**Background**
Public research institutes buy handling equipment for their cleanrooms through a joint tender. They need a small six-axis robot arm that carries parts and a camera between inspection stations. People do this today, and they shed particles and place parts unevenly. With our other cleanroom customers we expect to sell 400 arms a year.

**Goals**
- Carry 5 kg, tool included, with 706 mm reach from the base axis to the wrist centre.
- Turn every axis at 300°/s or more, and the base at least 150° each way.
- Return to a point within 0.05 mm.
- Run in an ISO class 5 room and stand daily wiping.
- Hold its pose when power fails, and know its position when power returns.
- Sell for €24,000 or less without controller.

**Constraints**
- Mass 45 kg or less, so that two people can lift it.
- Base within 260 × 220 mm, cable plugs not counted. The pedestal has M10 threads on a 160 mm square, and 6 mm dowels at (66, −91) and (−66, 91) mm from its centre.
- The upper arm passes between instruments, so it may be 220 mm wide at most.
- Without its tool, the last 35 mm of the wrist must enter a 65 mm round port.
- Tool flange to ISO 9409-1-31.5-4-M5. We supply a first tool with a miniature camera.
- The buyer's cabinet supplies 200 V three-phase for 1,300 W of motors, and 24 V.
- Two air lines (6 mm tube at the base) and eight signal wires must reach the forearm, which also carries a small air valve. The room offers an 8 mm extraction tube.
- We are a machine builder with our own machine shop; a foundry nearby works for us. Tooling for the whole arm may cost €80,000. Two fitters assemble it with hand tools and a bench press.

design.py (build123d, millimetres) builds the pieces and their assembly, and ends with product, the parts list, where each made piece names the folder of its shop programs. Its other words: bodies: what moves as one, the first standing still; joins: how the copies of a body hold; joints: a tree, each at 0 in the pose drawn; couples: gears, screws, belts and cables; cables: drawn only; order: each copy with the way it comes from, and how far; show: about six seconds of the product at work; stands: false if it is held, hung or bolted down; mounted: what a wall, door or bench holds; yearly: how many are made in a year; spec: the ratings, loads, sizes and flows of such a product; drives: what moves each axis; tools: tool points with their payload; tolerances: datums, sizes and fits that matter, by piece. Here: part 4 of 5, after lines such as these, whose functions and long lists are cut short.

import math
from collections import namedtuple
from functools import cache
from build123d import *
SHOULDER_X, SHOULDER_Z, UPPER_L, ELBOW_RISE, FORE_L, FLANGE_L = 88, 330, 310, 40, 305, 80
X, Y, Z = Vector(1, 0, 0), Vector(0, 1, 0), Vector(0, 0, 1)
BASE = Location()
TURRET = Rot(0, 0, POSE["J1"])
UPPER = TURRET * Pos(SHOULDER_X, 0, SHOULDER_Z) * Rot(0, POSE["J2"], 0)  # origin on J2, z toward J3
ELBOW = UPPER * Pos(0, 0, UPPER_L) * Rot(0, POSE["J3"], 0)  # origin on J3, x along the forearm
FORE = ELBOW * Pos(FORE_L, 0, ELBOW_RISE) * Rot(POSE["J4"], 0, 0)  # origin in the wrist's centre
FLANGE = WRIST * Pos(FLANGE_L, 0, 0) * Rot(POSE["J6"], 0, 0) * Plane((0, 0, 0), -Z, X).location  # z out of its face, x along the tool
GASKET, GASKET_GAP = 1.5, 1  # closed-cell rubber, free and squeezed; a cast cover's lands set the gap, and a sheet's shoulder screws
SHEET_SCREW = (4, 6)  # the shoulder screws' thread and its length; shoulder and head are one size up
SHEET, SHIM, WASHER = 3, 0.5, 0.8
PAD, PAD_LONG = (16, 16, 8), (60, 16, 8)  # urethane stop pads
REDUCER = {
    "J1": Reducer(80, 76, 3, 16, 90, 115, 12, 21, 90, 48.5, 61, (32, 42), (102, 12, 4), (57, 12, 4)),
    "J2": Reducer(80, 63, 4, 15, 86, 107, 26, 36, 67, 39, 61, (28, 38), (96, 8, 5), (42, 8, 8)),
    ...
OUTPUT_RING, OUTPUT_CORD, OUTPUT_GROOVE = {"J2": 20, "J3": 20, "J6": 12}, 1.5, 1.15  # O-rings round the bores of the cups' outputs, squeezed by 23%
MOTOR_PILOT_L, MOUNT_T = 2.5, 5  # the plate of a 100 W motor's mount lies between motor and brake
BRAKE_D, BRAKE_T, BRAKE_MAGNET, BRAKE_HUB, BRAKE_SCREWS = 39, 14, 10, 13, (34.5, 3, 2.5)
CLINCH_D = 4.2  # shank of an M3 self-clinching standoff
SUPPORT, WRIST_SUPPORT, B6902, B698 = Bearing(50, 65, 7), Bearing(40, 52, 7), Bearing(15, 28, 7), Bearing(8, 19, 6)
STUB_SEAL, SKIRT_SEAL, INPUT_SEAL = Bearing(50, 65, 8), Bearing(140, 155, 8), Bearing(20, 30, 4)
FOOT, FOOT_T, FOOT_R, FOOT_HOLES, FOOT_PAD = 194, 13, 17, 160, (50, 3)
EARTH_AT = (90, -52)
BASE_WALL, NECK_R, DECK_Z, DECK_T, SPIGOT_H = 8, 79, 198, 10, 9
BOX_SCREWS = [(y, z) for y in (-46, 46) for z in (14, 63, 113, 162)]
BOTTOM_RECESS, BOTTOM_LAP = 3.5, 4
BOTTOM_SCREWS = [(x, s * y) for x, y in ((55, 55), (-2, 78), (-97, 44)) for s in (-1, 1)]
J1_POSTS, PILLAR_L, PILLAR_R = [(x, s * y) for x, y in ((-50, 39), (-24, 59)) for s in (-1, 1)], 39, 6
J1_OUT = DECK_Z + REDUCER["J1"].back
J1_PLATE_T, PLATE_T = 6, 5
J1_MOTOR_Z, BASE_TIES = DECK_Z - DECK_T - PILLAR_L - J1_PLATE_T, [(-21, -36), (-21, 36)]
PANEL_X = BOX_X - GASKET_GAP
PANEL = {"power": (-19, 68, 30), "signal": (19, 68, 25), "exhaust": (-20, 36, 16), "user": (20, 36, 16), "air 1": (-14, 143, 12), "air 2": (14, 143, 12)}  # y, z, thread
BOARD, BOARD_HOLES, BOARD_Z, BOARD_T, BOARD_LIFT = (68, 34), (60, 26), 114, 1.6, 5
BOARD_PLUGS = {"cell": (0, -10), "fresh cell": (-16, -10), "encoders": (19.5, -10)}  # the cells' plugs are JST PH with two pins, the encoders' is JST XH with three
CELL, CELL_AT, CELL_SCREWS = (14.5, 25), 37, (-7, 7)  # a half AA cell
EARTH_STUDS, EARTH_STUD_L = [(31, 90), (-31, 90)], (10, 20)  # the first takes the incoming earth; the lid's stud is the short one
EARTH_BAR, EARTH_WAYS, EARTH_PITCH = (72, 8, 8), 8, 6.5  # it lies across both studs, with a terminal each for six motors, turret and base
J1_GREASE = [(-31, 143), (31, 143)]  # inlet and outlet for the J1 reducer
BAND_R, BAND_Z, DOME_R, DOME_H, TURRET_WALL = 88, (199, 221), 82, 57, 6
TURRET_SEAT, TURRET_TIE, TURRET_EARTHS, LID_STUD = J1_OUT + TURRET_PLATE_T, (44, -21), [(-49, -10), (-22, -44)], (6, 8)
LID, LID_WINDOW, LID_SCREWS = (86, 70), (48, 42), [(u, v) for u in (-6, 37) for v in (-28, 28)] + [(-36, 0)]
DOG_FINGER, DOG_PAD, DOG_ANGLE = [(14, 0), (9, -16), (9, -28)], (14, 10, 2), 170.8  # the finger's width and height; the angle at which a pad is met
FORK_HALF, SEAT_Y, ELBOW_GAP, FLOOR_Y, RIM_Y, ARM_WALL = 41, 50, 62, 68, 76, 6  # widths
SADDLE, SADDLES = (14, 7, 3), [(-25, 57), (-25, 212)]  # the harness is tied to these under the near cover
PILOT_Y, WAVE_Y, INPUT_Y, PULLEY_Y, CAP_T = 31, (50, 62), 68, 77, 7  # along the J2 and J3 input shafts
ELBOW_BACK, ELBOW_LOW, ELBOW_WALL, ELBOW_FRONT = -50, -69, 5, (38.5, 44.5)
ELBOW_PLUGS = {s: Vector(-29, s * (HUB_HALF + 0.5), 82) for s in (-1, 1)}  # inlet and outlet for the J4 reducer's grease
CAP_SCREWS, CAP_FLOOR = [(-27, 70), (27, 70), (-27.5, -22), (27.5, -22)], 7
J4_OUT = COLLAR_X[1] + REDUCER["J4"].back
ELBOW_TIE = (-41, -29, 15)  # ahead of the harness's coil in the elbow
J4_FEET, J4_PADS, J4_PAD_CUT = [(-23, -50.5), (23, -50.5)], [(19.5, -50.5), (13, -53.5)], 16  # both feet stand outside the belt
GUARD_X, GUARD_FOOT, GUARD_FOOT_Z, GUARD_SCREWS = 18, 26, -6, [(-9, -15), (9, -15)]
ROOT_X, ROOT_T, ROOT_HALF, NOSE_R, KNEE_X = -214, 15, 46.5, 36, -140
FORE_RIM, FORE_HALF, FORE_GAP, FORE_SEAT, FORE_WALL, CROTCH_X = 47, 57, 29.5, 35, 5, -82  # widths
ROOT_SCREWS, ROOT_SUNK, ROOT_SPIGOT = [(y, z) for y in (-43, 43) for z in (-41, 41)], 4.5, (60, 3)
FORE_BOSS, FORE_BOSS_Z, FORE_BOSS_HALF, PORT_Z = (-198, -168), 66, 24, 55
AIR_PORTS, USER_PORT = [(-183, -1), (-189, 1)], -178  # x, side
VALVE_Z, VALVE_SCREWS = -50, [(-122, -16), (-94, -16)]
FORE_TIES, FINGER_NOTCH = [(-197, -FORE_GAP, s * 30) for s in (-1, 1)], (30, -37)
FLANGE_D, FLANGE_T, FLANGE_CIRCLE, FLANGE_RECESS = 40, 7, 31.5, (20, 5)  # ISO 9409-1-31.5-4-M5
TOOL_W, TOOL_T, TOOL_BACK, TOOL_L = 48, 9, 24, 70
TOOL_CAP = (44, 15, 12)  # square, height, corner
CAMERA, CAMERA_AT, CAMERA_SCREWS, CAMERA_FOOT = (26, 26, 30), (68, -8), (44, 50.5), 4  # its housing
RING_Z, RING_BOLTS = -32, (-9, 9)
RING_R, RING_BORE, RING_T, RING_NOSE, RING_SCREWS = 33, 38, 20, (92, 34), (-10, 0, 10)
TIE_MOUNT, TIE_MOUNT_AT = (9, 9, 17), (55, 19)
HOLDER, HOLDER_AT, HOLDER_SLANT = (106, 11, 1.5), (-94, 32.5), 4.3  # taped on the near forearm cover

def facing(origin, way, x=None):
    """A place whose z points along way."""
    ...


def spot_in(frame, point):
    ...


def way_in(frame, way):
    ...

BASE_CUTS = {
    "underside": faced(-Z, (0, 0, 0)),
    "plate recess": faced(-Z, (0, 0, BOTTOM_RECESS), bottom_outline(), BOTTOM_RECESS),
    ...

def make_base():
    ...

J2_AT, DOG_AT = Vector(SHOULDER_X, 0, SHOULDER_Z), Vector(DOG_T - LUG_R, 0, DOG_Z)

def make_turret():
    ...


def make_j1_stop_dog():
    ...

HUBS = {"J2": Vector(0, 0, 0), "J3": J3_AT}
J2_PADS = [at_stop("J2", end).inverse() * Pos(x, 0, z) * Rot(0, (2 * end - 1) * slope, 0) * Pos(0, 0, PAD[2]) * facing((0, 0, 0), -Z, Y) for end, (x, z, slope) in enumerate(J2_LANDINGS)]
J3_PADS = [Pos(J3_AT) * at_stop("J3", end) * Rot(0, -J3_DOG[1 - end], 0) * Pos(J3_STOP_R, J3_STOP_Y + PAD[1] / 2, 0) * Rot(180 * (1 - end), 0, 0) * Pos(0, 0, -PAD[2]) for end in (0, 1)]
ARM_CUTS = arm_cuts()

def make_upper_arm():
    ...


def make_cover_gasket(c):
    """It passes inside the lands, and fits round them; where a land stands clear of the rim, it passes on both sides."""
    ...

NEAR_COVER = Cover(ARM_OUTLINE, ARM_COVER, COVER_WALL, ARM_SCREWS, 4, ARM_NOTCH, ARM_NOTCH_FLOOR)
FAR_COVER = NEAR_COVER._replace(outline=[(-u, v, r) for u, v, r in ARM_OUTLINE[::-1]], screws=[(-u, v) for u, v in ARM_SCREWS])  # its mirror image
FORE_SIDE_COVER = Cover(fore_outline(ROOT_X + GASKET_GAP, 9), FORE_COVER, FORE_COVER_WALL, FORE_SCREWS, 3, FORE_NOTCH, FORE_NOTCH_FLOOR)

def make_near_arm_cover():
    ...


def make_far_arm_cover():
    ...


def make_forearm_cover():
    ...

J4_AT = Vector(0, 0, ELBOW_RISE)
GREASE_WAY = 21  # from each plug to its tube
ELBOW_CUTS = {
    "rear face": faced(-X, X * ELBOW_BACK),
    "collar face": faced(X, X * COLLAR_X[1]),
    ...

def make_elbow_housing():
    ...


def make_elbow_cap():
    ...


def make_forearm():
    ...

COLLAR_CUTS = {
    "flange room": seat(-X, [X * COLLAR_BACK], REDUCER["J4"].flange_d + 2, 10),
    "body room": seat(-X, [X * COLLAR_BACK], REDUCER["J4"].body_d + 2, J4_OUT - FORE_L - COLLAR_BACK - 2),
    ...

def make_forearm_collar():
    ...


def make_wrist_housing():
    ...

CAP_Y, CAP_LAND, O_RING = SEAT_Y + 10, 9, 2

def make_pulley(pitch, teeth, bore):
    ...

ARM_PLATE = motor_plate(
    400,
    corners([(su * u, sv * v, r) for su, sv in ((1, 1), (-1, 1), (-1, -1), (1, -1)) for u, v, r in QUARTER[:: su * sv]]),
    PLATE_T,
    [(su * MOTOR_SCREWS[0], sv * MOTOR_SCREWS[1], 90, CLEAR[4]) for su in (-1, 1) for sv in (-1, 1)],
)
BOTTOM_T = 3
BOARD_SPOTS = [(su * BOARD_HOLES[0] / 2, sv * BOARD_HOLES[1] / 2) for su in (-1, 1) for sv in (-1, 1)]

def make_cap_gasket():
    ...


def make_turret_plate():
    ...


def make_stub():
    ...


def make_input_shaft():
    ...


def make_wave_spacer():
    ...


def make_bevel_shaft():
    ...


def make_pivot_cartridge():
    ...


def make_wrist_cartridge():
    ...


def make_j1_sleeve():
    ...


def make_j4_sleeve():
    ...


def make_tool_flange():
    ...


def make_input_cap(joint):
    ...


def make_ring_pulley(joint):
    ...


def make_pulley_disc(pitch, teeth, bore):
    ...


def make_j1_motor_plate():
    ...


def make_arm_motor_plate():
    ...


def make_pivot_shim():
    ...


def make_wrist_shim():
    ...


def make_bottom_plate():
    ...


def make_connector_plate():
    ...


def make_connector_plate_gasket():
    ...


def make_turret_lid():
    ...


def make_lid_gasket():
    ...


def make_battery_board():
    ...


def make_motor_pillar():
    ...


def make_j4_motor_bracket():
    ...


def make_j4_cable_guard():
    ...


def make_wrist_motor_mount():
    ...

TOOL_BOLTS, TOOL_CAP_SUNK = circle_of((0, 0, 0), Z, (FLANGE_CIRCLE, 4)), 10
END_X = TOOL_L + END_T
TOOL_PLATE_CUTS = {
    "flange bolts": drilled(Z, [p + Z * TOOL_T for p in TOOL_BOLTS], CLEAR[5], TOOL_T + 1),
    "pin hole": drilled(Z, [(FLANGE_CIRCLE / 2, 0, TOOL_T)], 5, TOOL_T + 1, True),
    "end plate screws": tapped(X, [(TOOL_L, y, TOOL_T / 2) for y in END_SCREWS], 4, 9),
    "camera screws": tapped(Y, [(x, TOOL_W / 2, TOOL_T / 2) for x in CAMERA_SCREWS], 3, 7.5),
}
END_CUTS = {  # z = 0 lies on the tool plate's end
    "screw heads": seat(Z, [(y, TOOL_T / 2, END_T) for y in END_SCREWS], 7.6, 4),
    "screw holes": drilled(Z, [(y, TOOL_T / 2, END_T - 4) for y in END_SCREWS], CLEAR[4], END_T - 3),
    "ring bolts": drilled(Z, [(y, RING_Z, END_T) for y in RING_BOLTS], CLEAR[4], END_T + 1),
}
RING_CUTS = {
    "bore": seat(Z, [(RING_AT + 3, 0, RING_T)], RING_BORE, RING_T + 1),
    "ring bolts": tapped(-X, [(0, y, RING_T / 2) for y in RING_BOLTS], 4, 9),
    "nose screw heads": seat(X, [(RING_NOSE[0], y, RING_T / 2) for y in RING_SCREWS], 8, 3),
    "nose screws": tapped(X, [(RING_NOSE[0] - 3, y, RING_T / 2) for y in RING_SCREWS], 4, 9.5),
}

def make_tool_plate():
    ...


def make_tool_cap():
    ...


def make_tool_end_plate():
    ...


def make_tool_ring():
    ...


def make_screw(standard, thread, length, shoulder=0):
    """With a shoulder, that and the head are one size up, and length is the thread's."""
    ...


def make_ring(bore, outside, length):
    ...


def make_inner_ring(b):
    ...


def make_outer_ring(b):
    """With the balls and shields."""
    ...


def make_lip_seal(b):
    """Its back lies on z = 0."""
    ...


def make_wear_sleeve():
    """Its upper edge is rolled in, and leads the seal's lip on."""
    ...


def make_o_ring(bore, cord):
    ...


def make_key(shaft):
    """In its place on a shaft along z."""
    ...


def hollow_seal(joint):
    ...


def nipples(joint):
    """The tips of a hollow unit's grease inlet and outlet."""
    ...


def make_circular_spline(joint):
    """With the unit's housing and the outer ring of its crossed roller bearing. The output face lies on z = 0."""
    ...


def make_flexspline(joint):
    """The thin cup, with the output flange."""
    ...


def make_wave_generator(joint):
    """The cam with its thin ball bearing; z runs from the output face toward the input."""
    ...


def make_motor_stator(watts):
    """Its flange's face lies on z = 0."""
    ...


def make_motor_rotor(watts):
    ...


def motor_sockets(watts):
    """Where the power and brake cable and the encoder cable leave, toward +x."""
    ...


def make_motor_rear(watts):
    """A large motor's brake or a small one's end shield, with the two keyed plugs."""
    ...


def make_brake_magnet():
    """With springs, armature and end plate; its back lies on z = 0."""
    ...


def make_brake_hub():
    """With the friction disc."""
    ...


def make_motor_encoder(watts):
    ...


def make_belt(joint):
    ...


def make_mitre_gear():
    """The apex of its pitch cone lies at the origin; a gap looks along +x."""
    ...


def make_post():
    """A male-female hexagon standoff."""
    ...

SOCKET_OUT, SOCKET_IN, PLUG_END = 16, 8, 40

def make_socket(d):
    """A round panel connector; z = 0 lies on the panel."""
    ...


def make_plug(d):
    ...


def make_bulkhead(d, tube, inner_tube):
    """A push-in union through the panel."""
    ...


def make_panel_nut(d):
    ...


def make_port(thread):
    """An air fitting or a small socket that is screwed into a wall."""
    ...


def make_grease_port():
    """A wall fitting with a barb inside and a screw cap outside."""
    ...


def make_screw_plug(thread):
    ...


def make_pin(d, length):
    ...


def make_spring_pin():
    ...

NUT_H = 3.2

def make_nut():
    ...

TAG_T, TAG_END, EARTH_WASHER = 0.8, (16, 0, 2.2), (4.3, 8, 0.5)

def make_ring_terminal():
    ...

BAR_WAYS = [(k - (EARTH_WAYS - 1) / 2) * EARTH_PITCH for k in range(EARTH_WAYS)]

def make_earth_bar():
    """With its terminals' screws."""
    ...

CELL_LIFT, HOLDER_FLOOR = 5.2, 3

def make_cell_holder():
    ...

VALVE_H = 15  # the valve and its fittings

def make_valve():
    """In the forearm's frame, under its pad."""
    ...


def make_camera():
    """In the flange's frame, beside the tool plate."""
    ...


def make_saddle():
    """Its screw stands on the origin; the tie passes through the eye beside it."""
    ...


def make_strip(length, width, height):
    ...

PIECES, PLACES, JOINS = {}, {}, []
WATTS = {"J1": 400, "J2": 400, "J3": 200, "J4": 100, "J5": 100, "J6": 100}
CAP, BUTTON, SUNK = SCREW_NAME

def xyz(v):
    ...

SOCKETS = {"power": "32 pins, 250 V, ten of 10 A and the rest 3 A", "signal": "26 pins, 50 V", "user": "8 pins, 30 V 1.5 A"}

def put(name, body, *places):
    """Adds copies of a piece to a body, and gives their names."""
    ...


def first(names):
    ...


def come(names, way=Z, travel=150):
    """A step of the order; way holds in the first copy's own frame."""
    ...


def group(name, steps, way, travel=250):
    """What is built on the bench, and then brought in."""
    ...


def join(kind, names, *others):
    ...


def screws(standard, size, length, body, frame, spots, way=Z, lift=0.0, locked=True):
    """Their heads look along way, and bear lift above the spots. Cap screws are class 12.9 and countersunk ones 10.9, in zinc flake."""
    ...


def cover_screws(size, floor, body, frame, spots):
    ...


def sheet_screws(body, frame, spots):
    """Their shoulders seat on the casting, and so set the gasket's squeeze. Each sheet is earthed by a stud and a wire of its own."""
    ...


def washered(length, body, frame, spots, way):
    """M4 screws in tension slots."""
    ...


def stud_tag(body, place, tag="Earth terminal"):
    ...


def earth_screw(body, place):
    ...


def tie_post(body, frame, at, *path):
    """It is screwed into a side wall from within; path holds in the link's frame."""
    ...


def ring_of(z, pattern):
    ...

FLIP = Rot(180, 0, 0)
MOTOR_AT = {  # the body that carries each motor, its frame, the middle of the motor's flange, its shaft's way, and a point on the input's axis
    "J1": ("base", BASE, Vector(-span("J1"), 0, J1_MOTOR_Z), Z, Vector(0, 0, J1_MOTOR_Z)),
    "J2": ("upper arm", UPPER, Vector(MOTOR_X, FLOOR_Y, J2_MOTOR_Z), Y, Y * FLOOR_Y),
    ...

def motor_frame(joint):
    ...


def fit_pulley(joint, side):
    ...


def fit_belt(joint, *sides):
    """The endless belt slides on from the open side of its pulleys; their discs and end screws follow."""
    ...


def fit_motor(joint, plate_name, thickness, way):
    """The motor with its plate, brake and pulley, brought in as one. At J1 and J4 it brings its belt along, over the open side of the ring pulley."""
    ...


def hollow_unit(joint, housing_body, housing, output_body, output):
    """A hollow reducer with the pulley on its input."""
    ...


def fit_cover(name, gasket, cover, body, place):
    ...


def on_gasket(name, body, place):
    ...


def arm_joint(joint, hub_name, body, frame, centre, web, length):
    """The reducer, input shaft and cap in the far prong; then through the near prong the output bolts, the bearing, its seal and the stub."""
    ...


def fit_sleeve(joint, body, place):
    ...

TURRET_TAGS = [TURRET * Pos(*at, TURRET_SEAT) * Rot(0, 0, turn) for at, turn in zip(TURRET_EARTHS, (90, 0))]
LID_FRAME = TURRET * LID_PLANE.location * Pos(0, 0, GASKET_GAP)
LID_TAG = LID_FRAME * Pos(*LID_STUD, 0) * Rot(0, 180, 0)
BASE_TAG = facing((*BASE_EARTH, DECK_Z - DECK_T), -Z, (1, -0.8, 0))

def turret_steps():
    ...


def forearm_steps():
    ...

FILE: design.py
def elbow_steps():
    g, elbow = REDUCER["J4"], put("Elbow housing", "elbow", ELBOW)
    housing, output = ELBOW * facing(J4_AT + X * J4_OUT, X), FORE * facing(X * (J4_OUT - FORE_L), X)
    web = ROOT_X + ROOT_SPIGOT[1] - J4_OUT + FORE_L
    over_motor = [xyz(spot_in(ELBOW, move) - ELBOW.position) for move in (-X * 5, Z * 6, -X * 120)]
    return [
        first(elbow),
        *group("J4 reducer", hollow_unit("J4", "elbow", housing, "forearm", output), way_in(ELBOW, X)),
        screws(CAP, 3, 12, "elbow", housing, ring_of(-g.seat, g.bolts)),
        *fit_motor("J4", "J4 motor bracket", MOUNT_T, -Z),
        *washered(16, "elbow", ELBOW, [(ELBOW_FRONT[1], y, z) for y, z in J4_FEET], X),
        {"put": put("J4 cable guard", "elbow", ELBOW * facing(J4_AT + X * GUARD_X, X, Z)), "path": over_motor},
        screws(CAP, 3, 14, "elbow", ELBOW, ELBOW_CUTS["guard screws"].spots, X),
        tie_post("elbow", ELBOW, ELBOW_TIE, -X * 100),
        come(put("Forearm collar", "forearm", FORE), X),
        screws(CAP, 3, 12, "forearm", output, ring_of(web, g.taps)),
        *fit_sleeve("J4", "forearm", output * Pos(0, 0, web)),
        *group("forearm", forearm_steps(), way_in(FORE, X)),
        screws(CAP, 4, 20, "forearm", FORE, COLLAR_CUTS["root screw heads"].spots, -X, -ROOT_SUNK),
        *[come(put("Grease plug", "elbow", ELBOW * facing(at, Y * s))) for s, at in ELBOW_PLUGS.items()],
    ]


PANEL_FRAME = facing((PANEL_X, 0, 0), -X, -Y)
TURN_OVER = Rot(0, 180, 0)
PANEL_STUDS = [PANEL_FRAME * Pos(u, v, 0) * TURN_OVER for u, v in EARTH_STUDS]
BAR_FRAME = PANEL_FRAME * Pos(0, EARTH_STUDS[0][1], -TAG_T - EARTH_WASHER[2] - NUT_H) * TURN_OVER


def panel_steps():
    plate = put("Connector plate", "base", PANEL_FRAME)
    posts = put("Board standoff", "base", *[PANEL_FRAME * Pos(u, v + BOARD_Z, SHEET) * FLIP for u, v in BOARD_SPOTS])
    studs = put("Earth stud", "base", *[at * Pos(0, 0, -SHEET) for at in PANEL_STUDS])
    steps = [first(plate), come(join("press", posts, *plate), -Z), come(join("press", studs, *plate), -Z)]
    steps += [*stud_tag("base", PANEL_STUDS[0]), *stud_tag("base", PANEL_STUDS[1], "Washer")]
    on_bar = [BAR_FRAME * Pos(u, 0, EARTH_BAR[2]) for u, _ in EARTH_STUDS]
    steps += [come(put("Earth bar", "base", BAR_FRAME)), come(put("Earth washer", "base", *on_bar)), come(put("Earth nut", "base", *[at * Pos(0, 0, EARTH_WASHER[2]) for at in on_bar]))]
    steps.append(come(put("Grease port", "base", *[PANEL_FRAME * Pos(-y, z, SHEET) for y, z in J1_GREASE])))
    for name, (y, z, d) in PANEL.items():
        piece = name.title() + " socket" if name in SOCKETS else "Exhaust union" if name == "exhaust" else "Air union"
        steps += [come(put(piece, "base", PANEL_FRAME * Pos(-y, z, SHEET))), come(put(f"Panel nut M{d}", "base", PANEL_FRAME * Pos(-y, z, 0) * FLIP))]
    board, holder = PANEL_FRAME * Pos(0, BOARD_Z, -BOARD_LIFT) * TURN_OVER, PANEL_FRAME * Pos(0, CELL_AT, 0) * TURN_OVER * Rot(0, 0, 90)
    return steps + [
        come(put("Battery board", "base", board)),
        screws(BUTTON, 3, 8, "base", board, BOARD_SPOTS, Z, BOARD_T),
        come(put("Cell holder", "base", holder)),
        screws(SUNK, 3, 6, "base", holder, [(x, 0, HOLDER_FLOOR) for x in CELL_SCREWS]),
        come(join("snap", put("Cell", "base", holder * facing((-CELL[1] / 2, 0, CELL_LIFT + CELL[0] / 2), X, Z)), "Cell holder-1"), X),
    ]

def tool_steps():
    end, ring = FLANGE * facing(X * TOOL_L, X), FLANGE * Pos(END_X, 0, RING_Z - RING_T / 2)
    plate = put("Tool plate", "flange", FLANGE)
    held = [first(put("Tool end plate", "flange", end)), come(put("Tool ring", "flange", ring), X)]
    held += [screws(CAP, 4, 16, "flange", end, [(y, RING_Z, 0) for y in RING_BOLTS], -Z), screws(CAP, 4, 8, "flange", ring, RING_CUTS["nose screws"].spots, X)]
    bench = [first(plate), *group("tool ring", held, way_in(FLANGE, X)), screws(CAP, 4, 12, "flange", end, END_CUTS["screw holes"].spots)]
    bench += [come(put("Camera", "flange", FLANGE), Y), screws(CAP, 3, 10, "flange", FLANGE, TOOL_PLATE_CUTS["camera screws"].spots, Y, CAMERA_FOOT)]
    bench += [come(join("glue", put("Tie mount", "flange", FLANGE * Pos(*TIE_MOUNT_AT, TOOL_T)), *plate))]
    return [
        come(join("press", put("Tool pin", "flange", FLANGE * Pos(FLANGE_CIRCLE / 2, 0, -5)), "Tool flange-1")),  # m6 in H7 is a transition fit; the tool cap shuts it in
        *group("tool", bench, way_in(FLANGE, Z)),
        come(put("Tool cap", "flange", FLANGE * Pos(0, 0, TOOL_T))),
        screws(CAP, 5, 20, "flange", FLANGE, TOOL_BOLTS, Z, TOOL_T + TOOL_CAP[1] - TOOL_CAP_SUNK),
    ]


def robot_steps():
    under_deck = DECK_Z - DECK_T
    base, ends = put("Base", "base", BASE), [[Vector(x, y, under_deck - PILLAR_L) for x, y in J1_POSTS[k::2]] for k in (0, 1)]
    steps = [
        first(base),
        come(join("press", put("Wear sleeve", "base", Pos(0, 0, DECK_Z)), *base)),
        come(put("Motor pillar", "base", *[facing((a + b) / 2, Z, b - a) for a, b in ends]), -Z, 220),
        screws(BUTTON, 4, 30, "base", BASE, BASE_CUTS["pillar screws"].spots),
        *[step | {"travel": 220} for step in earth_screw("base", BASE_TAG)],
        *group("turret", turret_steps(), Z),
        screws(CAP, 4, 16, "base", BASE, ring_of(under_deck, REDUCER["J1"].bolts), -Z) | {"travel": 220},
        *fit_motor("J1", "J1 motor plate", J1_PLATE_T, -Z),
        *[step | {"travel": 220} for step in washered(16, "base", BASE, [(x, y, J1_MOTOR_Z) for x, y in J1_POSTS], -Z)],
        come(put("Tie post", "base", *[Pos(*at, J1_MOTOR_Z) * FLIP for at in BASE_TIES]), Z, 220),
    ]
    casting = put("Upper arm", "upper arm", UPPER)
    arm = [first(casting), screws(CAP, 6, 10, "upper arm", UPPER, ARM_CUTS["stop screw"].spots, -Y)]
    arm += [come(join("glue", put(name, "upper arm", UPPER * at), *casting)) for name, seats in (("J2 stop buffer", J2_PADS), ("J3 stop pad", J3_PADS)) for at in seats]
    steps += [*group("upper arm", arm, way_in(UPPER, Z)), *arm_joint("J2", "Turret-1", "turret", TURRET, J2_AT, 10, 20)]
    steps += [*group("elbow", elbow_steps(), way_in(UPPER, X)), *arm_joint("J3", "Elbow housing-1", "elbow", ELBOW, Vector(0, 0, 0), 6, 14)]
    for joint in HUBS:
        steps += [
            *fit_motor(joint, "Arm motor plate", PLATE_T, Z),
            screws(CAP, 4, 12, "upper arm", motor_frame(joint), [(u, v, PLATE_T) for u, v, _, _ in ARM_PLATE.slots]),
            *fit_pulley(joint, "input"),
            *fit_belt(joint, "rotor", "input"),
        ]
    for x, z in SADDLES:
        saddle = UPPER * facing((x, -FLOOR_Y - 1, z), -Y)
        steps += [come(put("Tie saddle", "upper arm", saddle)), screws(BUTTON, 3, 8, "upper arm", saddle, [Z * SADDLE[2]])]
    for s in (-1, 1):
        steps += fit_cover("Forearm cover", "Forearm cover gasket", FORE_SIDE_COVER, "forearm", FORE * facing(Y * s * (FORE_RIM + GASKET_GAP), Y * s))
    steps += fit_cover("Near arm cover", "Arm cover gasket", NEAR_COVER, "upper arm", UPPER * facing(-Y * (RIM_Y + GASKET_GAP), -Y))
    steps += fit_cover("Far arm cover", "Arm cover gasket", FAR_COVER, "upper arm", UPPER * facing(Y * (RIM_Y + GASKET_GAP), Y, -X))
    cap, bottom = ELBOW * facing(X * (ELBOW_BACK - GASKET_GAP), -X, -Y), facing(Z * BOTTOM_RECESS, -Z)
    sheet = put("Turret lid", "turret", LID_FRAME)
    lid = [first(sheet), come(join("press", put("Lid stud", "turret", LID_TAG * Pos(0, 0, -SHEET)), *sheet), -Z), *stud_tag("turret", LID_TAG)]
    strips = [FORE * facing((HOLDER_AT[0], -FORE_HALF, s * HOLDER_AT[1]), -Y) * Rot(0, 0, -s * HOLDER_SLANT) for s in (-1, 1)]
    return steps + [
        on_gasket("Cap gasket", "elbow", cap),
        come(put("Elbow cap", "elbow", cap)),
        cover_screws(4, CAP_FLOOR, "elbow", cap, CAP_SCREWS),
        on_gasket("Lid gasket", "turret", LID_FRAME),
        *group("lid", lid, way_in(LID_FRAME, Z)),
        sheet_screws("turret", LID_FRAME, LID_SCREWS),
        on_gasket("Connector plate gasket", "base", PANEL_FRAME),
        *group("connector plate", panel_steps(), -X),
        sheet_screws("base", PANEL_FRAME, BOX_SCREWS),
        *[come(put(name.title() + " plug", "base", PANEL_FRAME * Pos(-PANEL[name][0], PANEL[name][1], SHEET))) for name in SOCKETS],
        come(put("Bottom plate", "base", bottom)),
        screws(SUNK, 3, 10, "base", bottom, BOTTOM_SCREWS, Z, BOTTOM_T),
        *[step | {"travel": 30} for step in earth_screw("base", Pos(*EARTH_AT, FOOT_T) * Rot(0, 0, -90))],  # for the user's earth wire
        come(put("Valve", "forearm", FORE), -Z, 60),
        screws(CAP, 3, 20, "forearm", FORE, VALVE_SCREWS, -Z, VALVE_H - VALVE_Z) | {"travel": 60},
        come(join("glue", put("Cable holder", "forearm", *strips), "Forearm cover-1")),
        *tool_steps(),
    ]


ORDER = robot_steps()


def copies(name, piece):
    return [place * piece for place in PLACES[name]]


# ================================================================ cables
FRAMES = {"base": BASE, "turret": TURRET, "upper arm": UPPER, "elbow": ELBOW, "forearm": FORE}
Station = namedtuple("Station", "body at way")


def stations(body, *rows):
    """Points and directions, given in a body's own frame."""
    return [Station(body, spot_in(FRAMES[body], at), way_in(FRAMES[body], way)) for at, way in rows]


# The harness is tied to a post or saddle on each side of J1 to J4, so that no twist reaches a plug or a barb; the ties aren't drawn
# Each line is a group of single cores, 1.3 thick at most, loose and greased in an open braid, with no jacket. The lines fill 38% of the J1 sleeve and 44% of the J4 sleeve.
# A loop in the base gives J1 490 mm between its ties, and a coil in the elbow gives J4 540 mm: 350 degrees a metre each. J2 and J3 twist by 107 and 130 degrees over 180 and 190 mm.
# So a core is sheared by 0.8% at most, half of what a jacketed 5.5 mm torsion cable bears at its rated 360 degrees a metre.
# The harness is renewed as a whole, with its motor plugs on: these are 12 x 6 across at most (8 x 6 beyond J4), and are drawn through the sleeves one after the other.
# Its middle line, from the loop in the base to the end of the J4 sleeve
COVER_RUN, STUB_RUN, BEND, LOOP_R, LOOP_Z = -81, -6, 24, 30, 48
TRUNK = (
    stations("base", ((2 * LOOP_R, 0, 68), -Z), ((2 * LOOP_R, 0, LOOP_Z), -Z), ((LOOP_R, 0, LOOP_Z - LOOP_R), -X), ((0, 0, LOOP_Z), Z), ((0, 0, 120), Z))
    + stations("turret", ((0, 0, TURRET_SEAT + 4), Z), ((22, -3, 268), (1, -0.1, 1.05)), ((SHOULDER_X - 17, STUB_RUN, SHOULDER_Z - 17), (1, 0, 1)), ((SHOULDER_X, STUB_RUN - BEND, SHOULDER_Z), -Y))
    + stations("upper arm", ((0, COVER_RUN + BEND, 0), -Y), ((0, COVER_RUN, BEND), Z), ((0, COVER_RUN, UPPER_L - BEND), Z), ((0, COVER_RUN + BEND, UPPER_L), Y))
    + stations("elbow", ((0, STUB_RUN - BEND, 0), Y), ((-BEND, STUB_RUN, 2), (-1, 0, 0.15)), ((ELBOW_TIE[0], STUB_RUN - 1, ELBOW_TIE[2] - 11), -X))
    + stations("elbow", ((-62, -8, 2), (-1, -0.1, 0.2)), ((-82, -12, 27), (0.15, -0.05, 1)), ((-58, -12, 55), (1, -0.1, 0.75)), ((-18, -13, 70), X))
    + stations("elbow", ((9, -13, 41), -Z), ((-16, 4, 13), (-1, 0.45, -0.5)), ((-56, 15, -4), (-1, -0.3, -0.1)), ((-84, 12, 23), (0.1, -0.1, 1)), ((-50, 11, 53), (1, -0.1, 0)))
    + stations("forearm", ((18 - FORE_L, 0, 0), X), ((ROOT_X + 4, 0, 0), X))
)
INNER_LAY, OUTER_LAY, TRUNK_ROLL = 4.4, 8.3, 115
LAY = {  # diameter, and radius and angle in the harness
    "user": (4, 0, 0), "air 1": (4, INNER_LAY, 90), "air 2": (4, INNER_LAY, 150),
    "J5 power": (4.5, INNER_LAY, 30), "J5 encoder": (3.5, INNER_LAY, 330), "J6 power": (4.5, INNER_LAY, 210), "J6 encoder": (3.5, INNER_LAY, 270),
    "J4 power": (4.5, OUTER_LAY, 240), "J4 encoder": (3.5, OUTER_LAY, 300), "J3 power": (5.5, OUTER_LAY, 180), "J3 encoder": (3.5, OUTER_LAY, 120),
    "J2 power": (5.5, OUTER_LAY, 0), "J2 encoder": (3.5, OUTER_LAY, 60), "earth": (2.5, OUTER_LAY, 270), "J1 power": (5.5, 0, 0), "J1 encoder": (3.5, 0, 0),
}
LEAVES = {"J1": 0, "earth": 6, "J2": 11, "J3": 11, "J4": 14}  # how many of the harness's stations a line passes
PANEL_BACK, BESIDE_MOTOR, PIN_ROW, CORE_D, GREASE_TUBE = PANEL_X - SHEET + SOCKET_IN, 38, 6, 1.3, 4


def beside(middle, across, u, v):
    """One cable's own line, at its place in a bundle."""
    last, line = middle[0].way, []
    for body, at, way in middle:
        across -= (last + way) * (across.dot(way) / (1 + last.dot(way)))
        line.append(Station(body, at + across * u + way.cross(across) * v, way))
        last = way
    return line


def beside_trunk(name):
    _, radius, angle = LAY[name]
    return beside(TRUNK, X.rotate(Axis.Z, TRUNK_ROLL - angle), radius, 0)


def side_run(s, y=0.0, z=0.0):
    """Straight out of a socket's back, round the J1 motor, up to the tie post on that side, and over into the loop."""
    tie = BASE_TIES[s > 0]
    rows = [((PANEL_BACK, y, z), X), ((-90.5, (y + s * BESIDE_MOTOR) / 2, z), (0.55, s * 0.83, 0)), ((-72, s * BESIDE_MOTOR, z), X), ((-45, s * 42, z + 21), (0.5, s * 0.13, 0.85))]
    return stations("base", *rows, ((tie[0], tie[1] + s * 10.5, 116), (1, 0, 0.65)), ((20, s * 43, 127), (1, -s * 0.3, 0)), ((53, s * 18, 108), (0.4, -s * 0.5, -0.8)))


def from_socket(name, column, row):
    """A line's own way, at its place in the bundle of one side."""
    y, z, _ = PANEL[name]
    s = round(math.copysign(1, y))
    return beside(side_run(s, y, z), Y * s, column * PIN_ROW, s * row * PIN_ROW)


def from_tie(s, column, row):
    """The same from the tie post on, for a line that joins the bundle there."""
    return from_socket("signal" if s > 0 else "power", column, row)[4:]


def from_union(name):
    """Straight out of a push-in union, and down past the J1 motor's plate."""
    y, z, _ = PANEL[name]
    s = round(math.copysign(1, y))
    return stations("base", ((PANEL_BACK, y, z), X), ((-93, s * 23, z - 8), (0.3, s * 0.75, -0.6)), ((-72, s * BESIDE_MOTOR, z - 23), (0.9, s * 0.25, -0.3))) + from_tie(s, -0.5, 2)


def pin_place(joint):
    """The column and row of a motor's line behind its socket."""
    column, row = divmod(int(joint[1]) - 1, 3)
    return 0.5 - column, row - 1


def motor_cable(joint, kind):
    k, name = ("power", "encoder").index(kind), f"{joint} {kind}"
    body, watts, frame = MOTOR_AT[joint][0], WATTS[joint], motor_frame(joint)
    plug, way = motor_sockets(watts)[k], -X
    if joint in HUBS:  # angled plugs: the leads leave along the motor
        plug, way = plug - (3, 0, 7), Z
    end = Station(body, spot_in(frame, plug), way_in(frame, way))
    at, side = spot_in(FRAMES[body].inverse(), end.at), 2 * k - 1
    into_pocket = [((at.X, COVER_RUN + 4 * k, at.Z - 22), Z), ((at.X, COVER_RUN + 4 * k + 22, at.Z), Y)]
    approach = {
        "J1": [((-26, side * (BESIDE_MOTOR + 5), 59), X), ((-8, side * 25, 58), (0, -side, 0))],
        "J2": into_pocket,
        "J3": into_pocket,
        "J4": [((-25, at.Y - 4, -6), (-1, 0.25, 0))],
        "J5": [((-188 + 2 * k, 6 + 3 * k, -16), (0.3, 0.2, -1)), ((-168, at.Y + side * 3 - 6, -35), (1, 0.3, 0)), ((at.X - 16, at.Y, -35), X)],
        "J6": [((-187 - 2 * k, -1, -17), (0.2, 0, -1)), ((at.X - 15 + 2 * k, at.Y + 8, 2 * k - 36), (1, -0.4, 0.05))],
    }[joint]
    start = from_socket(("power", "signal")[k], *pin_place(joint))[: 3 if joint == "J1" else None]
    return cable(LAY[name][0], ("black rubber", "grey plastic")[k], start + beside_trunk(name)[: LEAVES.get(joint)] + stations(body, *approach) + [end])


def brake_lead(joint):
    """From a thin brake's rim to the brake's pins in its motor's power plug."""
    frame, plug, z = motor_frame(joint), motor_sockets(100)[0], MOUNT_T + BRAKE_MAGNET / 2
    rim = X.rotate(Axis.Z, -25 if joint == "J4" else -50)
    round_mount = [((26, -11, 1), -Z)] if joint == "J4" else [((18, -23.5, 2), (0.3, 0, -1)), ((25, -17, -14), (0.2, 0.5, -1))]
    rows = [(rim * (BRAKE_D / 2) + Z * z, rim), *round_mount, (plug + (7, -1, 14), -Z), (plug + Z * 5, -X)]
    return cable(2, "yellow plastic", [Station(MOTOR_AT[joint][0], spot_in(frame, at), way_in(frame, way)) for at, way in rows])


def into_tag(body, place):
    return [Station(body, spot_in(place, TAG_END), way_in(place, -X))]


def cable(d, finish, line):
    return {"d": d, "finish": finish, "through": [[body, xyz(at), xyz(way)] for body, at, way in line]}


def loose(d, finish, body, *points):
    """A cable in the open, through points of a body's frame."""
    points = [Vector(p) for p in points]
    ways = [b - a for a, b in zip(points[:1] + points, points[1:] + points[-1:])]
    return cable(d, finish, stations(body, *zip(points, ways)))


def from_bar(way):
    """Out of a terminal of the earth bar, downward."""
    return [Station("base", spot_in(BAR_FRAME, (BAR_WAYS[way], up, EARTH_BAR[2] / 2)), -Z) for up in (2, -EARTH_BAR[1] / 2)]


def earth_cores():
    """Just behind the socket each motor's earth core leaves its line, for a terminal of its own."""
    (y, z, _), lines = PANEL["power"], []
    for joint, way, forward in zip(WATTS, (2, 1, 0, 5, 4, 3), (0.5, -2, 0, 0, 0, 0)):
        (column, row), bar = pin_place(joint), from_bar(way)
        s = -math.copysign(1, column)
        start = Vector(bar[0].at.X + forward, y + s * (PIN_ROW - 1), z + row * PIN_ROW)
        round_bundle = [((start.X, y - 12 + 2 * row, z + 5 + 5 * row), -Z)] * (s < 0 and row < 1)
        lines.append(cable(CORE_D, "green plastic", bar + stations("base", *round_bundle, (start, (0, 0.5, -1) if way == 0 else -Y * s))))
    return lines


def earth_wires():
    """From the power socket to its stud, from the bar to the turret and to the base, and from the turret to its lid."""
    y, z, _ = PANEL["power"]
    incoming = stations("base", ((PANEL_BACK, y + 5, z - 11), X), ((-99, -3, 56), (-0.1, 1, 0.1)), ((-104, 6, 64), (-0.6, 0.2, 0.9)), ((-110.5, -3, 83), (-0.2, -0.5, 1))) + into_tag("base", PANEL_STUDS[0])
    turret = from_bar(6) + stations("base", ((-96, 20, 77), (0.9, 0.4, 0)), ((-75, 39, 79), (1, 0.5, 0.3))) + from_tie(1, 0.5, 2) + beside_trunk("earth")[: LEAVES["earth"]]
    turret += stations("turret", ((-16, 16, 252), (-1, 0.7, 0)), ((-44, 24, 242), (-0.5, -0.2, -1))) + into_tag("turret", TURRET_TAGS[0])
    strap = from_bar(7) + stations("base", ((-99, 29, 78), (0.7, 0.8, 0)), ((-75, 45, 92), (1, 0.3, 0.5)), ((-25, 62, 112), (1, 0.2, 0.3)), ((45, 48, 150), (0.6, -0.5, 0.7)), ((52, 36, 173), Z)) + into_tag("base", BASE_TAG)
    lid = [Station("turret", spot_in(LID_TAG, TAG_END), way_in(LID_TAG, X))]
    lid += stations("turret", ((-50, 4, 258), (0.3, -0.3, -1)), ((-25, -18, 252), (1, -0.4, 0)), ((4, -26, 244), (0.8, -0.3, -0.5)), ((7, -39, 234), (-0.5, -1, -0.4))) + into_tag("turret", TURRET_TAGS[1])
    return [cable(LAY["earth"][0], "green plastic", line) for line in (incoming, turret, strap, lid)]


def grease_tubes():
    """From the ports on the connector plate to the J1 reducer, and from the plugs on the elbow to the J4 reducer."""
    lines = []
    for s, (y, z), j1, j4 in zip((-1, 1), J1_GREASE, nipples("J1"), nipples("J4")):
        round_pillar = ((-78, s * 39, 151), (1, s * 0.4, 0.2)), ((-22, s * 70, 153), X), ((9, s * 48, 151), (0.5, -s, 0.1))
        lines.append(stations("base", ((PANEL_BACK + 2, y, z), X), *round_pillar, (j1 + Z * J1_OUT, Z)))
        nipple = spot_in(facing(J4_AT + X * J4_OUT, X), j4)
        s = round(math.copysign(1, nipple.Y))
        lines.append(stations("elbow", (ELBOW_PLUGS[s] - Y * s * GREASE_WAY, -Y * s), ((-14, s * 4, 81), (1, 0, -0.1)), ((13, s * 11, 71), (1, s * 0.6, -0.8)), (nipple, X)))
    return [cable(GREASE_TUBE, "white plastic", line) for line in lines]


def inner_cables():
    lines = [motor_cable(joint, kind) for joint in WATTS for kind in ("power", "encoder")] + [brake_lead(joint) for joint, watts in WATTS.items() if watts == 100]
    tied = lambda y: ((FORE_TIES[1][0] + 6.5, y, FORE_TIES[1][2]), Z)
    for name, (x, side) in zip(("air 1", "air 2"), AIR_PORTS):
        port = stations("forearm", tied(-5 * side), ((x, side * (FORE_BOSS_HALF - 10), PORT_Z), Y * side))
        lines.append(cable(LAY[name][0], "blue plastic", from_union(name) + beside_trunk(name) + port))
    port = stations("forearm", tied(0), ((USER_PORT, FORE_BOSS_HALF - 5, PORT_Z), Y))
    start = from_socket("user", 0, 0)[:3] + stations("base", ((-42, 47, 70), (0.35, 0.05, 1))) + from_tie(1, 0, -2)
    lines.append(cable(LAY["user"][0], "grey plastic", start + beside_trunk("user") + port))
    plug = {name: (PANEL_X + BOARD_LIFT + BOARD_T + 2, u, BOARD_Z + v) for name, (u, v) in BOARD_PLUGS.items()}
    lines.append(loose(2, "red plastic", "base", (PANEL_X + 8, 0, CELL_AT + CELL[1] / 2 + 2), (-101, 5, 58), (-93, 3, 76), (-93, 0, 95), plug["cell"]))  # cell to board
    lines.append(loose(2, "red plastic", "base", plug["encoders"], (-94, 16, 98), (-93, 12, 84), (-99, 13, 76), (PANEL_BACK, 12, 74)))  # board to the encoders' pins
    return lines + grease_tubes() + earth_cores() + earth_wires()


def outer_cables():
    """The tied coil of the controller's and the user's cables, and the leads on the forearm."""
    grey, dark, pale, clear = "#606265 rubber", "#2b2b2d rubber", "#a9a59e rubber", "#e4e2d8 plastic"
    plug = {name: (PANEL_X - SHEET - PLUG_END, y, z) for name, (y, z, _) in PANEL.items()}
    # The lay of the coil
    power = [(-192, -36, 86), (-174, -62, 145), (-128, -40, 212), (-82, 6, 278), (-42, 16, 304), (-18, -8, 312), (-52, -32, 303), (-112, -44, 250), (-155, -72, 175), (-177, -100, 104), (-204, -128, 43), (-236, -148, 12)]
    signal = [(-215, 22, 30), (-268, 28, 42), (-287, 30, 118), (-235, 30, 164), (-162, 32, 180), (-90, 34, 268), (-46, 28, 310), (-18, -8, 324), (-44, -42, 315), (-86, -58, 281), (-120, -86, 212), (-148, -118, 120)]
    signal += [(-175, -140, 58), (-204, -156, 14), (-240, -162, 6), (-262, -136, 8), (-238, -112, 30), (-196, -85, 113), (-160, -50, 213), (-106, -25, 278), (-60, -8, 314), (-16, 10, 322)]
    user = [(-186, 8, 22), (-196, -36, 14), (-182, -62, 60), (-186, -62, 125), (-166, -42, 190), (-117, -16, 260), (-67, 2, 304), (-26, -24, 318), (-38, -62, 284), (-74, -92, 228), (-114, -112, 163)]
    user += [(-140, -128, 110), (-166, -140, 56), (-194, -140, 12), (-228, -130, 5), (-246, -138, 26), (-216, -134, 60), (-183, -110, 115), (-166, -60, 186), (-120, -32, 262), (-68, -16, 305), (-22, 4, 312)]
    lines = [
        loose(13, dark, "base", plug["power"], *power),
        loose(10, grey, "base", plug["signal"], *signal),
        loose(8, pale, "base", plug["user"], *user),
        loose(10, dark, "base", (-16, -38, 307), (-46, -48, 292), (-89, -72, 234), (-123, -80, 172), (-150, -82, 92), (-152, -80, 42), (-136, -74, 14), (-108, -70, 6)),
        loose(6, clear, "base", (PANEL_X - 15, *PANEL["air 1"][:2]), (-160, -14, 146), (-212, -14, 143), (-255, -14, 126), (-276, -14, 98)),
        loose(3, dark, "base", (-198, -92, 127), (-187, -117, 121), (-152, -129, 116), (-132, -118, 111), (-137, -80, 110), (-170, -72, 119), (-196, -84, 127)),  # tie
        loose(4, clear, "forearm", (AIR_PORTS[0][0], -FORE_BOSS_HALF - 9, PORT_Z), (-168, -45, 52), (-125, -42, 53), (-80, -40, 46)),
    ]
    lines.append(loose(3, dark, "base", (-19, -8, 332), (-20, -30, 322), (-21, -45, 309), (-21, -22, 305), (-21, 16, 309), (-20, 17, 325), (-19, -4, 332)))  # tie
    for ferrule in [((-9, 4, 321), (-4, 4, 329)), ((6, 4, 321), (15, 4, 321)), ((9, 0, 320), (18, 0, 320)), ((4, 4, 313), (13, 4, 315))]:  # the user's cable ends in wires with ferrules
        lines += [loose(1.2, grey, "base", user[-1], (Vector(user[-1]) + ferrule[0]) / 2, ferrule[0]), loose(2, "red plastic", "base", *ferrule)]
    for s in (-1, 1):  # a tie on each holder
        lines.append(loose(2, clear, "forearm", *[(HOLDER_AT[0] - 4, -FORE_HALF - out, s * (HOLDER_AT[1] + up)) for out, up in ((2.5, -1), (6, 1), (6, 6), (2.5, 8))]))
    x, y = VALVE_SCREWS[0]
    lines.append(loose(4, clear, "forearm", (AIR_PORTS[1][0], FORE_BOSS_HALF + 9, PORT_Z), (-188, 61, 44), (-184, 64, 0), (-180, 56, -50), (-172, 10, -60), (x - 44, y + 2, -60), (x - 26, y, VALVE_Z - 10)))
    coil = [(-116 + 1.7 * k + 13 * math.sin(k * math.pi / 2), y - 6 + 1.2 * k, -87 + 13 * math.cos(k * math.pi / 2)) for k in range(13, 0, -1)]
    lines.append(loose(3.5, dark, "forearm", (-102, y + 6, -70), *coil[1:], (-128, y - 4, -76), (-140, 20, -66), (-165, 60, -46), (-172, 64, 10), (-176, 60, 46), (USER_PORT, FORE_BOSS_HALF + 9, PORT_Z)))
    return lines


if __name__ == "__main__":
    assembly = Compound(
        children=[
            *copies("Base", make_base()),  # Base
            *copies("Turret", make_turret()),  # Turret
            *copies("Upper arm", make_upper_arm()),  # Upper arm
            *copies("Near arm cover", make_near_arm_cover()),  # Near arm cover
            *copies("Far arm cover", make_far_arm_cover()),  # Far arm cover
            *copies("Elbow housing", make_elbow_housing()),  # Elbow housing
            *copies("Elbow cap", make_elbow_cap()),  # Elbow cap
            *copies("Forearm", make_forearm()),  # Forearm
            *copies("Forearm cover", make_forearm_cover()),  # Forearm cover
            *copies("Forearm collar", make_forearm_collar()),  # Forearm collar
            *copies("Wrist housing", make_wrist_housing()),  # Wrist housing
            *copies("J2 input cap", make_input_cap("J2")),  # J2 input cap
            *copies("J3 input cap", make_input_cap("J3")),  # J3 input cap
            *copies("J1 ring pulley", make_ring_pulley("J1")),  # J1 ring pulley
            *copies("J4 ring pulley", make_ring_pulley("J4")),  # J4 ring pulley
            *copies("Tool plate", make_tool_plate()),  # Tool plate
            *copies("Tool end plate", make_tool_end_plate()),  # Tool end plate
            *copies("Motor pillar", make_motor_pillar()),  # Motor pillar
            *copies("J4 motor bracket", make_j4_motor_bracket()),  # J4 motor bracket
            *copies("Wrist motor mount", make_wrist_motor_mount()),  # Wrist motor mount
            *copies("J1 stop dog", make_j1_stop_dog()),  # J1 stop dog
            *copies("Pulley 5M 22", make_pulley(5, 22, 14)),  # Pulley 5M 22
            *copies("Pulley 5M 24", make_pulley(5, 24, 14)),  # Pulley 5M 24
            *copies("Pulley 5M 30", make_pulley(5, 30, 14)),  # Pulley 5M 30
            *copies("Pulley 3M 36", make_pulley(3, 36, 8)),  # Pulley 3M 36
            *copies("Pulley 3M 42", make_pulley(3, 42, 8)),  # Pulley 3M 42
            *copies("Pulley 5M 22 disc", make_pulley_disc(5, 22, 14)),  # Pulley 5M 22 disc
            *copies("Pulley 5M 24 disc", make_pulley_disc(5, 24, 14)),  # Pulley 5M 24 disc
            *copies("Pulley 5M 30 disc", make_pulley_disc(5, 30, 14)),  # Pulley 5M 30 disc
            *copies("Pulley 3M 36 disc", make_pulley_disc(3, 36, 8)),  # Pulley 3M 36 disc
            *copies("Pulley 3M 42 disc", make_pulley_disc(3, 42, 8)),  # Pulley 3M 42 disc
            *copies("Turret plate", make_turret_plate()),  # Turret plate
            *copies("Stub", make_stub()),  # Stub
            *copies("Input shaft", make_input_shaft()),  # Input shaft
            *copies("Wave spacer", make_wave_spacer()),  # Wave spacer
            *copies("Bevel shaft", make_bevel_shaft()),  # Bevel shaft
            *copies("Pivot cartridge", make_pivot_cartridge()),  # Pivot cartridge
            *copies("Wrist cartridge", make_wrist_cartridge()),  # Wrist cartridge
            *copies("J1 motor plate", make_j1_motor_plate()),  # J1 motor plate
            *copies("Arm motor plate", make_arm_motor_plate()),  # Arm motor plate
            *copies("Pivot shim", make_pivot_shim()),  # Pivot shim
            *copies("Wrist shim", make_wrist_shim()),  # Wrist shim
            *copies("Bottom plate", make_bottom_plate()),  # Bottom plate
            *copies("Connector plate", make_connector_plate()),  # Connector plate
            *copies("Turret lid", make_turret_lid()),  # Turret lid
            *copies("Tool flange", make_tool_flange()),  # Tool flange
            *copies("J1 sleeve", make_j1_sleeve()),  # J1 sleeve
            *copies("J4 sleeve", make_j4_sleeve()),  # J4 sleeve
            *copies("J4 cable guard", make_j4_cable_guard()),  # J4 cable guard
            *copies("Arm cover gasket", make_cover_gasket(NEAR_COVER)),  # Arm cover gasket
            *copies("Forearm cover gasket", make_cover_gasket(FORE_SIDE_COVER)),  # Forearm cover gasket

            *copies("Cap gasket", make_cap_gasket()),  # Cap gasket
            *copies("Lid gasket", make_lid_gasket()),  # Lid gasket
            *copies("Connector plate gasket", make_connector_plate_gasket()),  # Connector plate gasket
            *copies("Battery board", make_battery_board()),  # Battery board
            *copies("Tool cap", make_tool_cap()),  # Tool cap
            *copies("Tool ring", make_tool_ring()),  # Tool ring
            *copies("J1 circular spline", make_circular_spline("J1")),  # J1 circular spline
            *copies("J1 flexspline", make_flexspline("J1")),  # J1 flexspline
            *copies("J1 wave generator", make_wave_generator("J1")),  # J1 wave generator
            *copies("J1 lip seal", make_lip_seal(hollow_seal("J1"))),  # J1 lip seal
            *copies("J1 belt", make_belt("J1")),  # J1 belt
            *copies("J2 circular spline", make_circular_spline("J2")),  # J2 circular spline
            *copies("J2 flexspline", make_flexspline("J2")),  # J2 flexspline
            *copies("J2 wave generator", make_wave_generator("J2")),  # J2 wave generator
            *copies("J2 belt", make_belt("J2")),  # J2 belt
            *copies("J3 circular spline", make_circular_spline("J3")),  # J3 circular spline
            *copies("J3 flexspline", make_flexspline("J3")),  # J3 flexspline
            *copies("J3 wave generator", make_wave_generator("J3")),  # J3 wave generator
            *copies("J3 belt", make_belt("J3")),  # J3 belt
            *copies("J4 circular spline", make_circular_spline("J4")),  # J4 circular spline
            *copies("J4 flexspline", make_flexspline("J4")),  # J4 flexspline
            *copies("J4 wave generator", make_wave_generator("J4")),  # J4 wave generator
            *copies("J4 lip seal", make_lip_seal(hollow_seal("J4"))),  # J4 lip seal
            *copies("J4 belt", make_belt("J4")),  # J4 belt
            *copies("J5 circular spline", make_circular_spline("J5")),  # J5 circular spline
            *copies("J5 flexspline", make_flexspline("J5")),  # J5 flexspline
            *copies("J5 wave generator", make_wave_generator("J5")),  # J5 wave generator
            *copies("J5 belt", make_belt("J5")),  # J5 belt
            *copies("J6 circular spline", make_circular_spline("J6")),  # J6 circular spline
            *copies("J6 flexspline", make_flexspline("J6")),  # J6 flexspline
            *copies("J6 wave generator", make_wave_generator("J6")),  # J6 wave generator
            *copies("J6 belt", make_belt("J6")),  # J6 belt
            *copies("Motor 400 W stator", make_motor_stator(400)),  # Motor 400 W stator
            *copies("Motor 400 W rotor", make_motor_rotor(400)),  # Motor 400 W rotor
            *copies("Motor 400 W brake", make_motor_rear(400)),  # Motor 400 W brake
            *copies("Motor 400 W encoder", make_motor_encoder(400)),  # Motor 400 W encoder
            *copies("Motor 200 W stator", make_motor_stator(200)),  # Motor 200 W stator
            *copies("Motor 200 W rotor", make_motor_rotor(200)),  # Motor 200 W rotor
            *copies("Motor 200 W brake", make_motor_rear(200)),  # Motor 200 W brake
            *copies("Motor 200 W encoder", make_motor_encoder(200)),  # Motor 200 W encoder
            *copies("Motor 100 W stator", make_motor_stator(100)),  # Motor 100 W stator
            *copies("Motor 100 W rotor", make_motor_rotor(100)),  # Motor 100 W rotor
            *copies("Motor 100 W encoder", make_motor_encoder(100)),  # Motor 100 W encoder
            *copies("Brake magnet", make_brake_magnet()),  # Brake magnet
            *copies("Brake hub", make_brake_hub()),  # Brake hub
            *copies("Support bearing inner ring", make_inner_ring(SUPPORT)),  # Support bearing inner ring
            *copies("Wrist bearing inner ring", make_inner_ring(WRIST_SUPPORT)),  # Wrist bearing inner ring
            *copies("Bearing 698 inner ring", make_inner_ring(B698)),  # Bearing 698 inner ring
            *copies("Bearing 6902 inner ring", make_inner_ring(B6902)),  # Bearing 6902 inner ring
            *copies("Support bearing outer ring", make_outer_ring(SUPPORT)),  # Support bearing outer ring
            *copies("Wrist bearing outer ring", make_outer_ring(WRIST_SUPPORT)),  # Wrist bearing outer ring
            *copies("Bearing 698 outer ring", make_outer_ring(B698)),  # Bearing 698 outer ring
            *copies("Bearing 6902 outer ring", make_outer_ring(B6902)),  # Bearing 6902 outer ring
            *copies("Stub seal", make_lip_seal(STUB_SEAL)),  # Stub seal
            *copies("Skirt seal", make_lip_seal(SKIRT_SEAL)),  # Skirt seal
            *copies("Input seal", make_lip_seal(INPUT_SEAL)),  # Input seal
            *copies("Wear sleeve", make_wear_sleeve()),  # Wear sleeve
            *copies("J2 O-ring", make_o_ring(REDUCER["J2"].rear_d, O_RING)),  # J2 O-ring
            *copies("J3 O-ring", make_o_ring(REDUCER["J3"].rear_d, O_RING)),  # J3 O-ring
            *copies("Output O-ring", make_o_ring(OUTPUT_RING["J2"], OUTPUT_CORD)),  # Output O-ring
            *copies("Flange O-ring", make_o_ring(OUTPUT_RING["J6"], OUTPUT_CORD)),  # Flange O-ring
            *copies("Key 5", make_key(14)),  # Key 5
            *copies("Key 2", make_key(8)),  # Key 2
            *copies("Tool pin", make_pin(5, 12)),  # Tool pin
            *copies("Washer", make_ring(4.3, 9, WASHER)),  # Washer
            *copies("Board standoff", make_ring(3, CLINCH_D, SHEET + BOARD_LIFT)),  # Board standoff
            *copies("Lid stud", make_ring(0, 4, EARTH_STUD_L[0])),  # Lid stud
            *copies("Earth stud", make_ring(0, 4, EARTH_STUD_L[1])),  # Earth stud
            *copies("Earth bar", make_earth_bar()),  # Earth bar
            *copies("Earth nut", make_nut()),  # Earth nut
            *copies("Cross pin", make_spring_pin()),  # Cross pin
            *copies("Shim ring", make_ring(B6902.bore, 21, PULLEY_Y - INPUT_Y - B6902.width)),  # Shim ring
            *copies("End washer", make_ring(3.2, 9, 0.8)),  # End washer
            *copies("Tie saddle", make_saddle()),  # Tie saddle
            *copies("Earth terminal", make_ring_terminal()),  # Earth terminal
            *copies("Earth washer", make_ring(*EARTH_WASHER)),  # Earth washer
            *copies("Mitre gear", make_mitre_gear()),  # Mitre gear
            *copies("Tie post", make_post()),  # Tie post
            *copies("J1 stop buffer", make_strip(*DOG_PAD)),  # J1 stop buffer
            *copies("J2 stop buffer", make_strip(*PAD_LONG)),  # J2 stop buffer
            *copies("J3 stop pad", make_strip(*PAD)),  # J3 stop pad
            *copies("Cell", make_ring(0, *CELL)),  # Cell
            *copies("Cell holder", make_cell_holder()),  # Cell holder
            *copies("Power socket", make_socket(PANEL["power"][2])),  # Power socket
            *copies("Power plug", make_plug(PANEL["power"][2])),  # Power plug
            *copies("Panel nut M30", make_panel_nut(30)),  # Panel nut M30
            *copies("Signal socket", make_socket(PANEL["signal"][2])),  # Signal socket
            *copies("Signal plug", make_plug(PANEL["signal"][2])),  # Signal plug
            *copies("Panel nut M25", make_panel_nut(25)),  # Panel nut M25
            *copies("Exhaust union", make_bulkhead(16, 8, 8)),  # Exhaust union
            *copies("Panel nut M16", make_panel_nut(16)),  # Panel nut M16
            *copies("User socket", make_socket(PANEL["user"][2])),  # User socket
            *copies("User plug", make_plug(PANEL["user"][2])),  # User plug
            *copies("Air union", make_bulkhead(12, 6, 4)),  # Air union
            *copies("Panel nut M12", make_panel_nut(12)),  # Panel nut M12
            *copies("Air port", make_port(5)),  # Air port
            *copies("User port", make_port(8)),  # User port
            *copies("Grease port", make_grease_port()),  # Grease port
            *copies("Grease plug", make_screw_plug(5)),  # Grease plug
            *copies("Valve", make_valve()),  # Valve
            *copies("Camera", make_camera()),  # Camera
            *copies("Cable holder", make_strip(*HOLDER)),  # Cable holder
            *copies("Tie mount", make_strip(*TIE_MOUNT)),  # Tie mount
            *copies("Cap screw M3x14, thread lock", make_screw(CAP, 3, 14)),  # Cap screw M3x14, thread lock
            *copies("Cap screw M4x20, thread lock", make_screw(CAP, 4, 20)),  # Cap screw M4x20, thread lock
            *copies("Button screw M3x8, thread lock", make_screw(BUTTON, 3, 8)),  # Button screw M3x8, thread lock
            *copies("Cap screw M6x20, thread lock", make_screw(CAP, 6, 20)),  # Cap screw M6x20, thread lock
            *copies("Cap screw M4x16, thread lock", make_screw(CAP, 4, 16)),  # Cap screw M4x16, thread lock
            *copies("Cap screw M5x12, thread lock", make_screw(CAP, 5, 12)),  # Cap screw M5x12, thread lock
            *copies("Countersunk screw M4x12, thread lock", make_screw(SUNK, 4, 12)),  # Countersunk screw M4x12, thread lock
            *copies("Cap screw M4x10, thread lock", make_screw(CAP, 4, 10)),  # Cap screw M4x10, thread lock
            *copies("Button screw M5x10, thread lock", make_screw(BUTTON, 5, 10)),  # Button screw M5x10, thread lock
            *copies("Cap screw M8x20, thread lock", make_screw(CAP, 8, 20)),  # Cap screw M8x20, thread lock
            *copies("Cap screw M5x25, thread lock", make_screw(CAP, 5, 25)),  # Cap screw M5x25, thread lock
            *copies("Cap screw M4x12, thread lock", make_screw(CAP, 4, 12)),  # Cap screw M4x12, thread lock
            *copies("Cap screw M3x12, thread lock", make_screw(CAP, 3, 12)),  # Cap screw M3x12, thread lock
            *copies("Countersunk screw M3x8, thread lock", make_screw(SUNK, 3, 8)),  # Countersunk screw M3x8, thread lock
            *copies("Button screw M4x30, thread lock", make_screw(BUTTON, 4, 30)),  # Button screw M4x30, thread lock
            *copies("Countersunk screw M4x10, thread lock", make_screw(SUNK, 4, 10)),  # Countersunk screw M4x10, thread lock
            *copies("Countersunk screw M3x30, thread lock", make_screw(SUNK, 3, 30)),  # Countersunk screw M3x30, thread lock
            *copies("Cap screw M4x6, thread lock", make_screw(CAP, 4, 6)),  # Cap screw M4x6, thread lock
            *copies("Button screw M3x10, thread lock", make_screw(BUTTON, 3, 10)),  # Button screw M3x10, thread lock
            *copies("Cap screw M3x20, thread lock", make_screw(CAP, 3, 20)),  # Cap screw M3x20, thread lock
            *copies("Cap screw M6x10, thread lock", make_screw(CAP, 6, 10)),  # Cap screw M6x10, thread lock
            *copies("Cap screw M6x14, thread lock", make_screw(CAP, 6, 14)),  # Cap screw M6x14, thread lock
            *copies("Cap screw M6x16, thread lock", make_screw(CAP, 6, 16)),  # Cap screw M6x16, thread lock
            *copies("Cap screw M2.5x10, thread lock", make_screw(CAP, 2.5, 10)),  # Cap screw M2.5x10, thread lock
            *copies("Cap screw M2.5x14, thread lock", make_screw(CAP, 2.5, 14)),  # Cap screw M2.5x14, thread lock
            *copies("Button screw M4x16, thread lock", make_screw(BUTTON, 4, 16)),  # Button screw M4x16, thread lock
            *copies("Shoulder screw", make_screw(BUTTON, *SHEET_SCREW, SHEET + GASKET_GAP)),  # Shoulder screw
            *copies("Countersunk screw M3x6, thread lock", make_screw(SUNK, 3, 6)),  # Countersunk screw M3x6, thread lock
            *copies("Countersunk screw M3x10, thread lock", make_screw(SUNK, 3, 10)),  # Countersunk screw M3x10, thread lock
            *copies("Button screw M4x12", make_screw(BUTTON, 4, 12)),  # Button screw M4x12
            *copies("Cap screw M4x8, thread lock", make_screw(CAP, 4, 8)),  # Cap screw M4x8, thread lock
            *copies("Cap screw M3x10, thread lock", make_screw(CAP, 3, 10)),  # Cap screw M3x10, thread lock
            *copies("Cap screw M5x20, thread lock", make_screw(CAP, 5, 20)),  # Cap screw M5x20, thread lock
        ]
    )

# ================================================================ product
AXES = {  # the link that carries each axis, the link that it moves, and where it lies
    "J1": ("base", "turret", facing(Z * BAND_Z[0], Z)),
    "J2": ("turret", "upper arm", UPPER * facing((0, 0, 0), Y)),
    "J3": ("upper arm", "elbow", ELBOW * facing((0, 0, 0), Y)),
    "J4": ("elbow", "forearm", ELBOW * facing(J4_AT + X * J4_OUT, X)),
    "J5": ("forearm", "wrist", FORE * facing((0, 0, 0), Y)),
    "J6": ("wrist", "flange", FLANGE),
}
# Rated: the motor's torque through its gearing at 70% (at J1 and J4 less the seals' drag, at 80%), up to the reducer's permitted mean; peak: the reducer's, for starting and stopping.
# The 5 kg include the user's tool. The wrist's allowed moments are 12, 12 and 7 N m.
# The controller keeps the forearm off the upper arm. With J3 beyond 58 degrees down, J4 is held within 5 degrees of 0, where the valve clears the web up to 72.5 and the pad is met first;
# in any other position of J4 the first touch is at 60.5. With J3 beyond 185 up, J4 is held within 5 degrees of 0 or 180.
RATING = {"J1": (70, 178, 376), "J2": (89, 178, 350), "J3": (39, 96, 400), "J4": (14, 40, 450), "J5": (14, 30, 450), "J6": (9, 20, 720)}  # N m rated and peak, degrees a second


def hinge(name, on, moves, place, **more):
    return {"name": name, "type": "hinge", "on": on, "moves": moves, "at": xyz(place.position), "axis": xyz(way_in(place, Z)), **more}
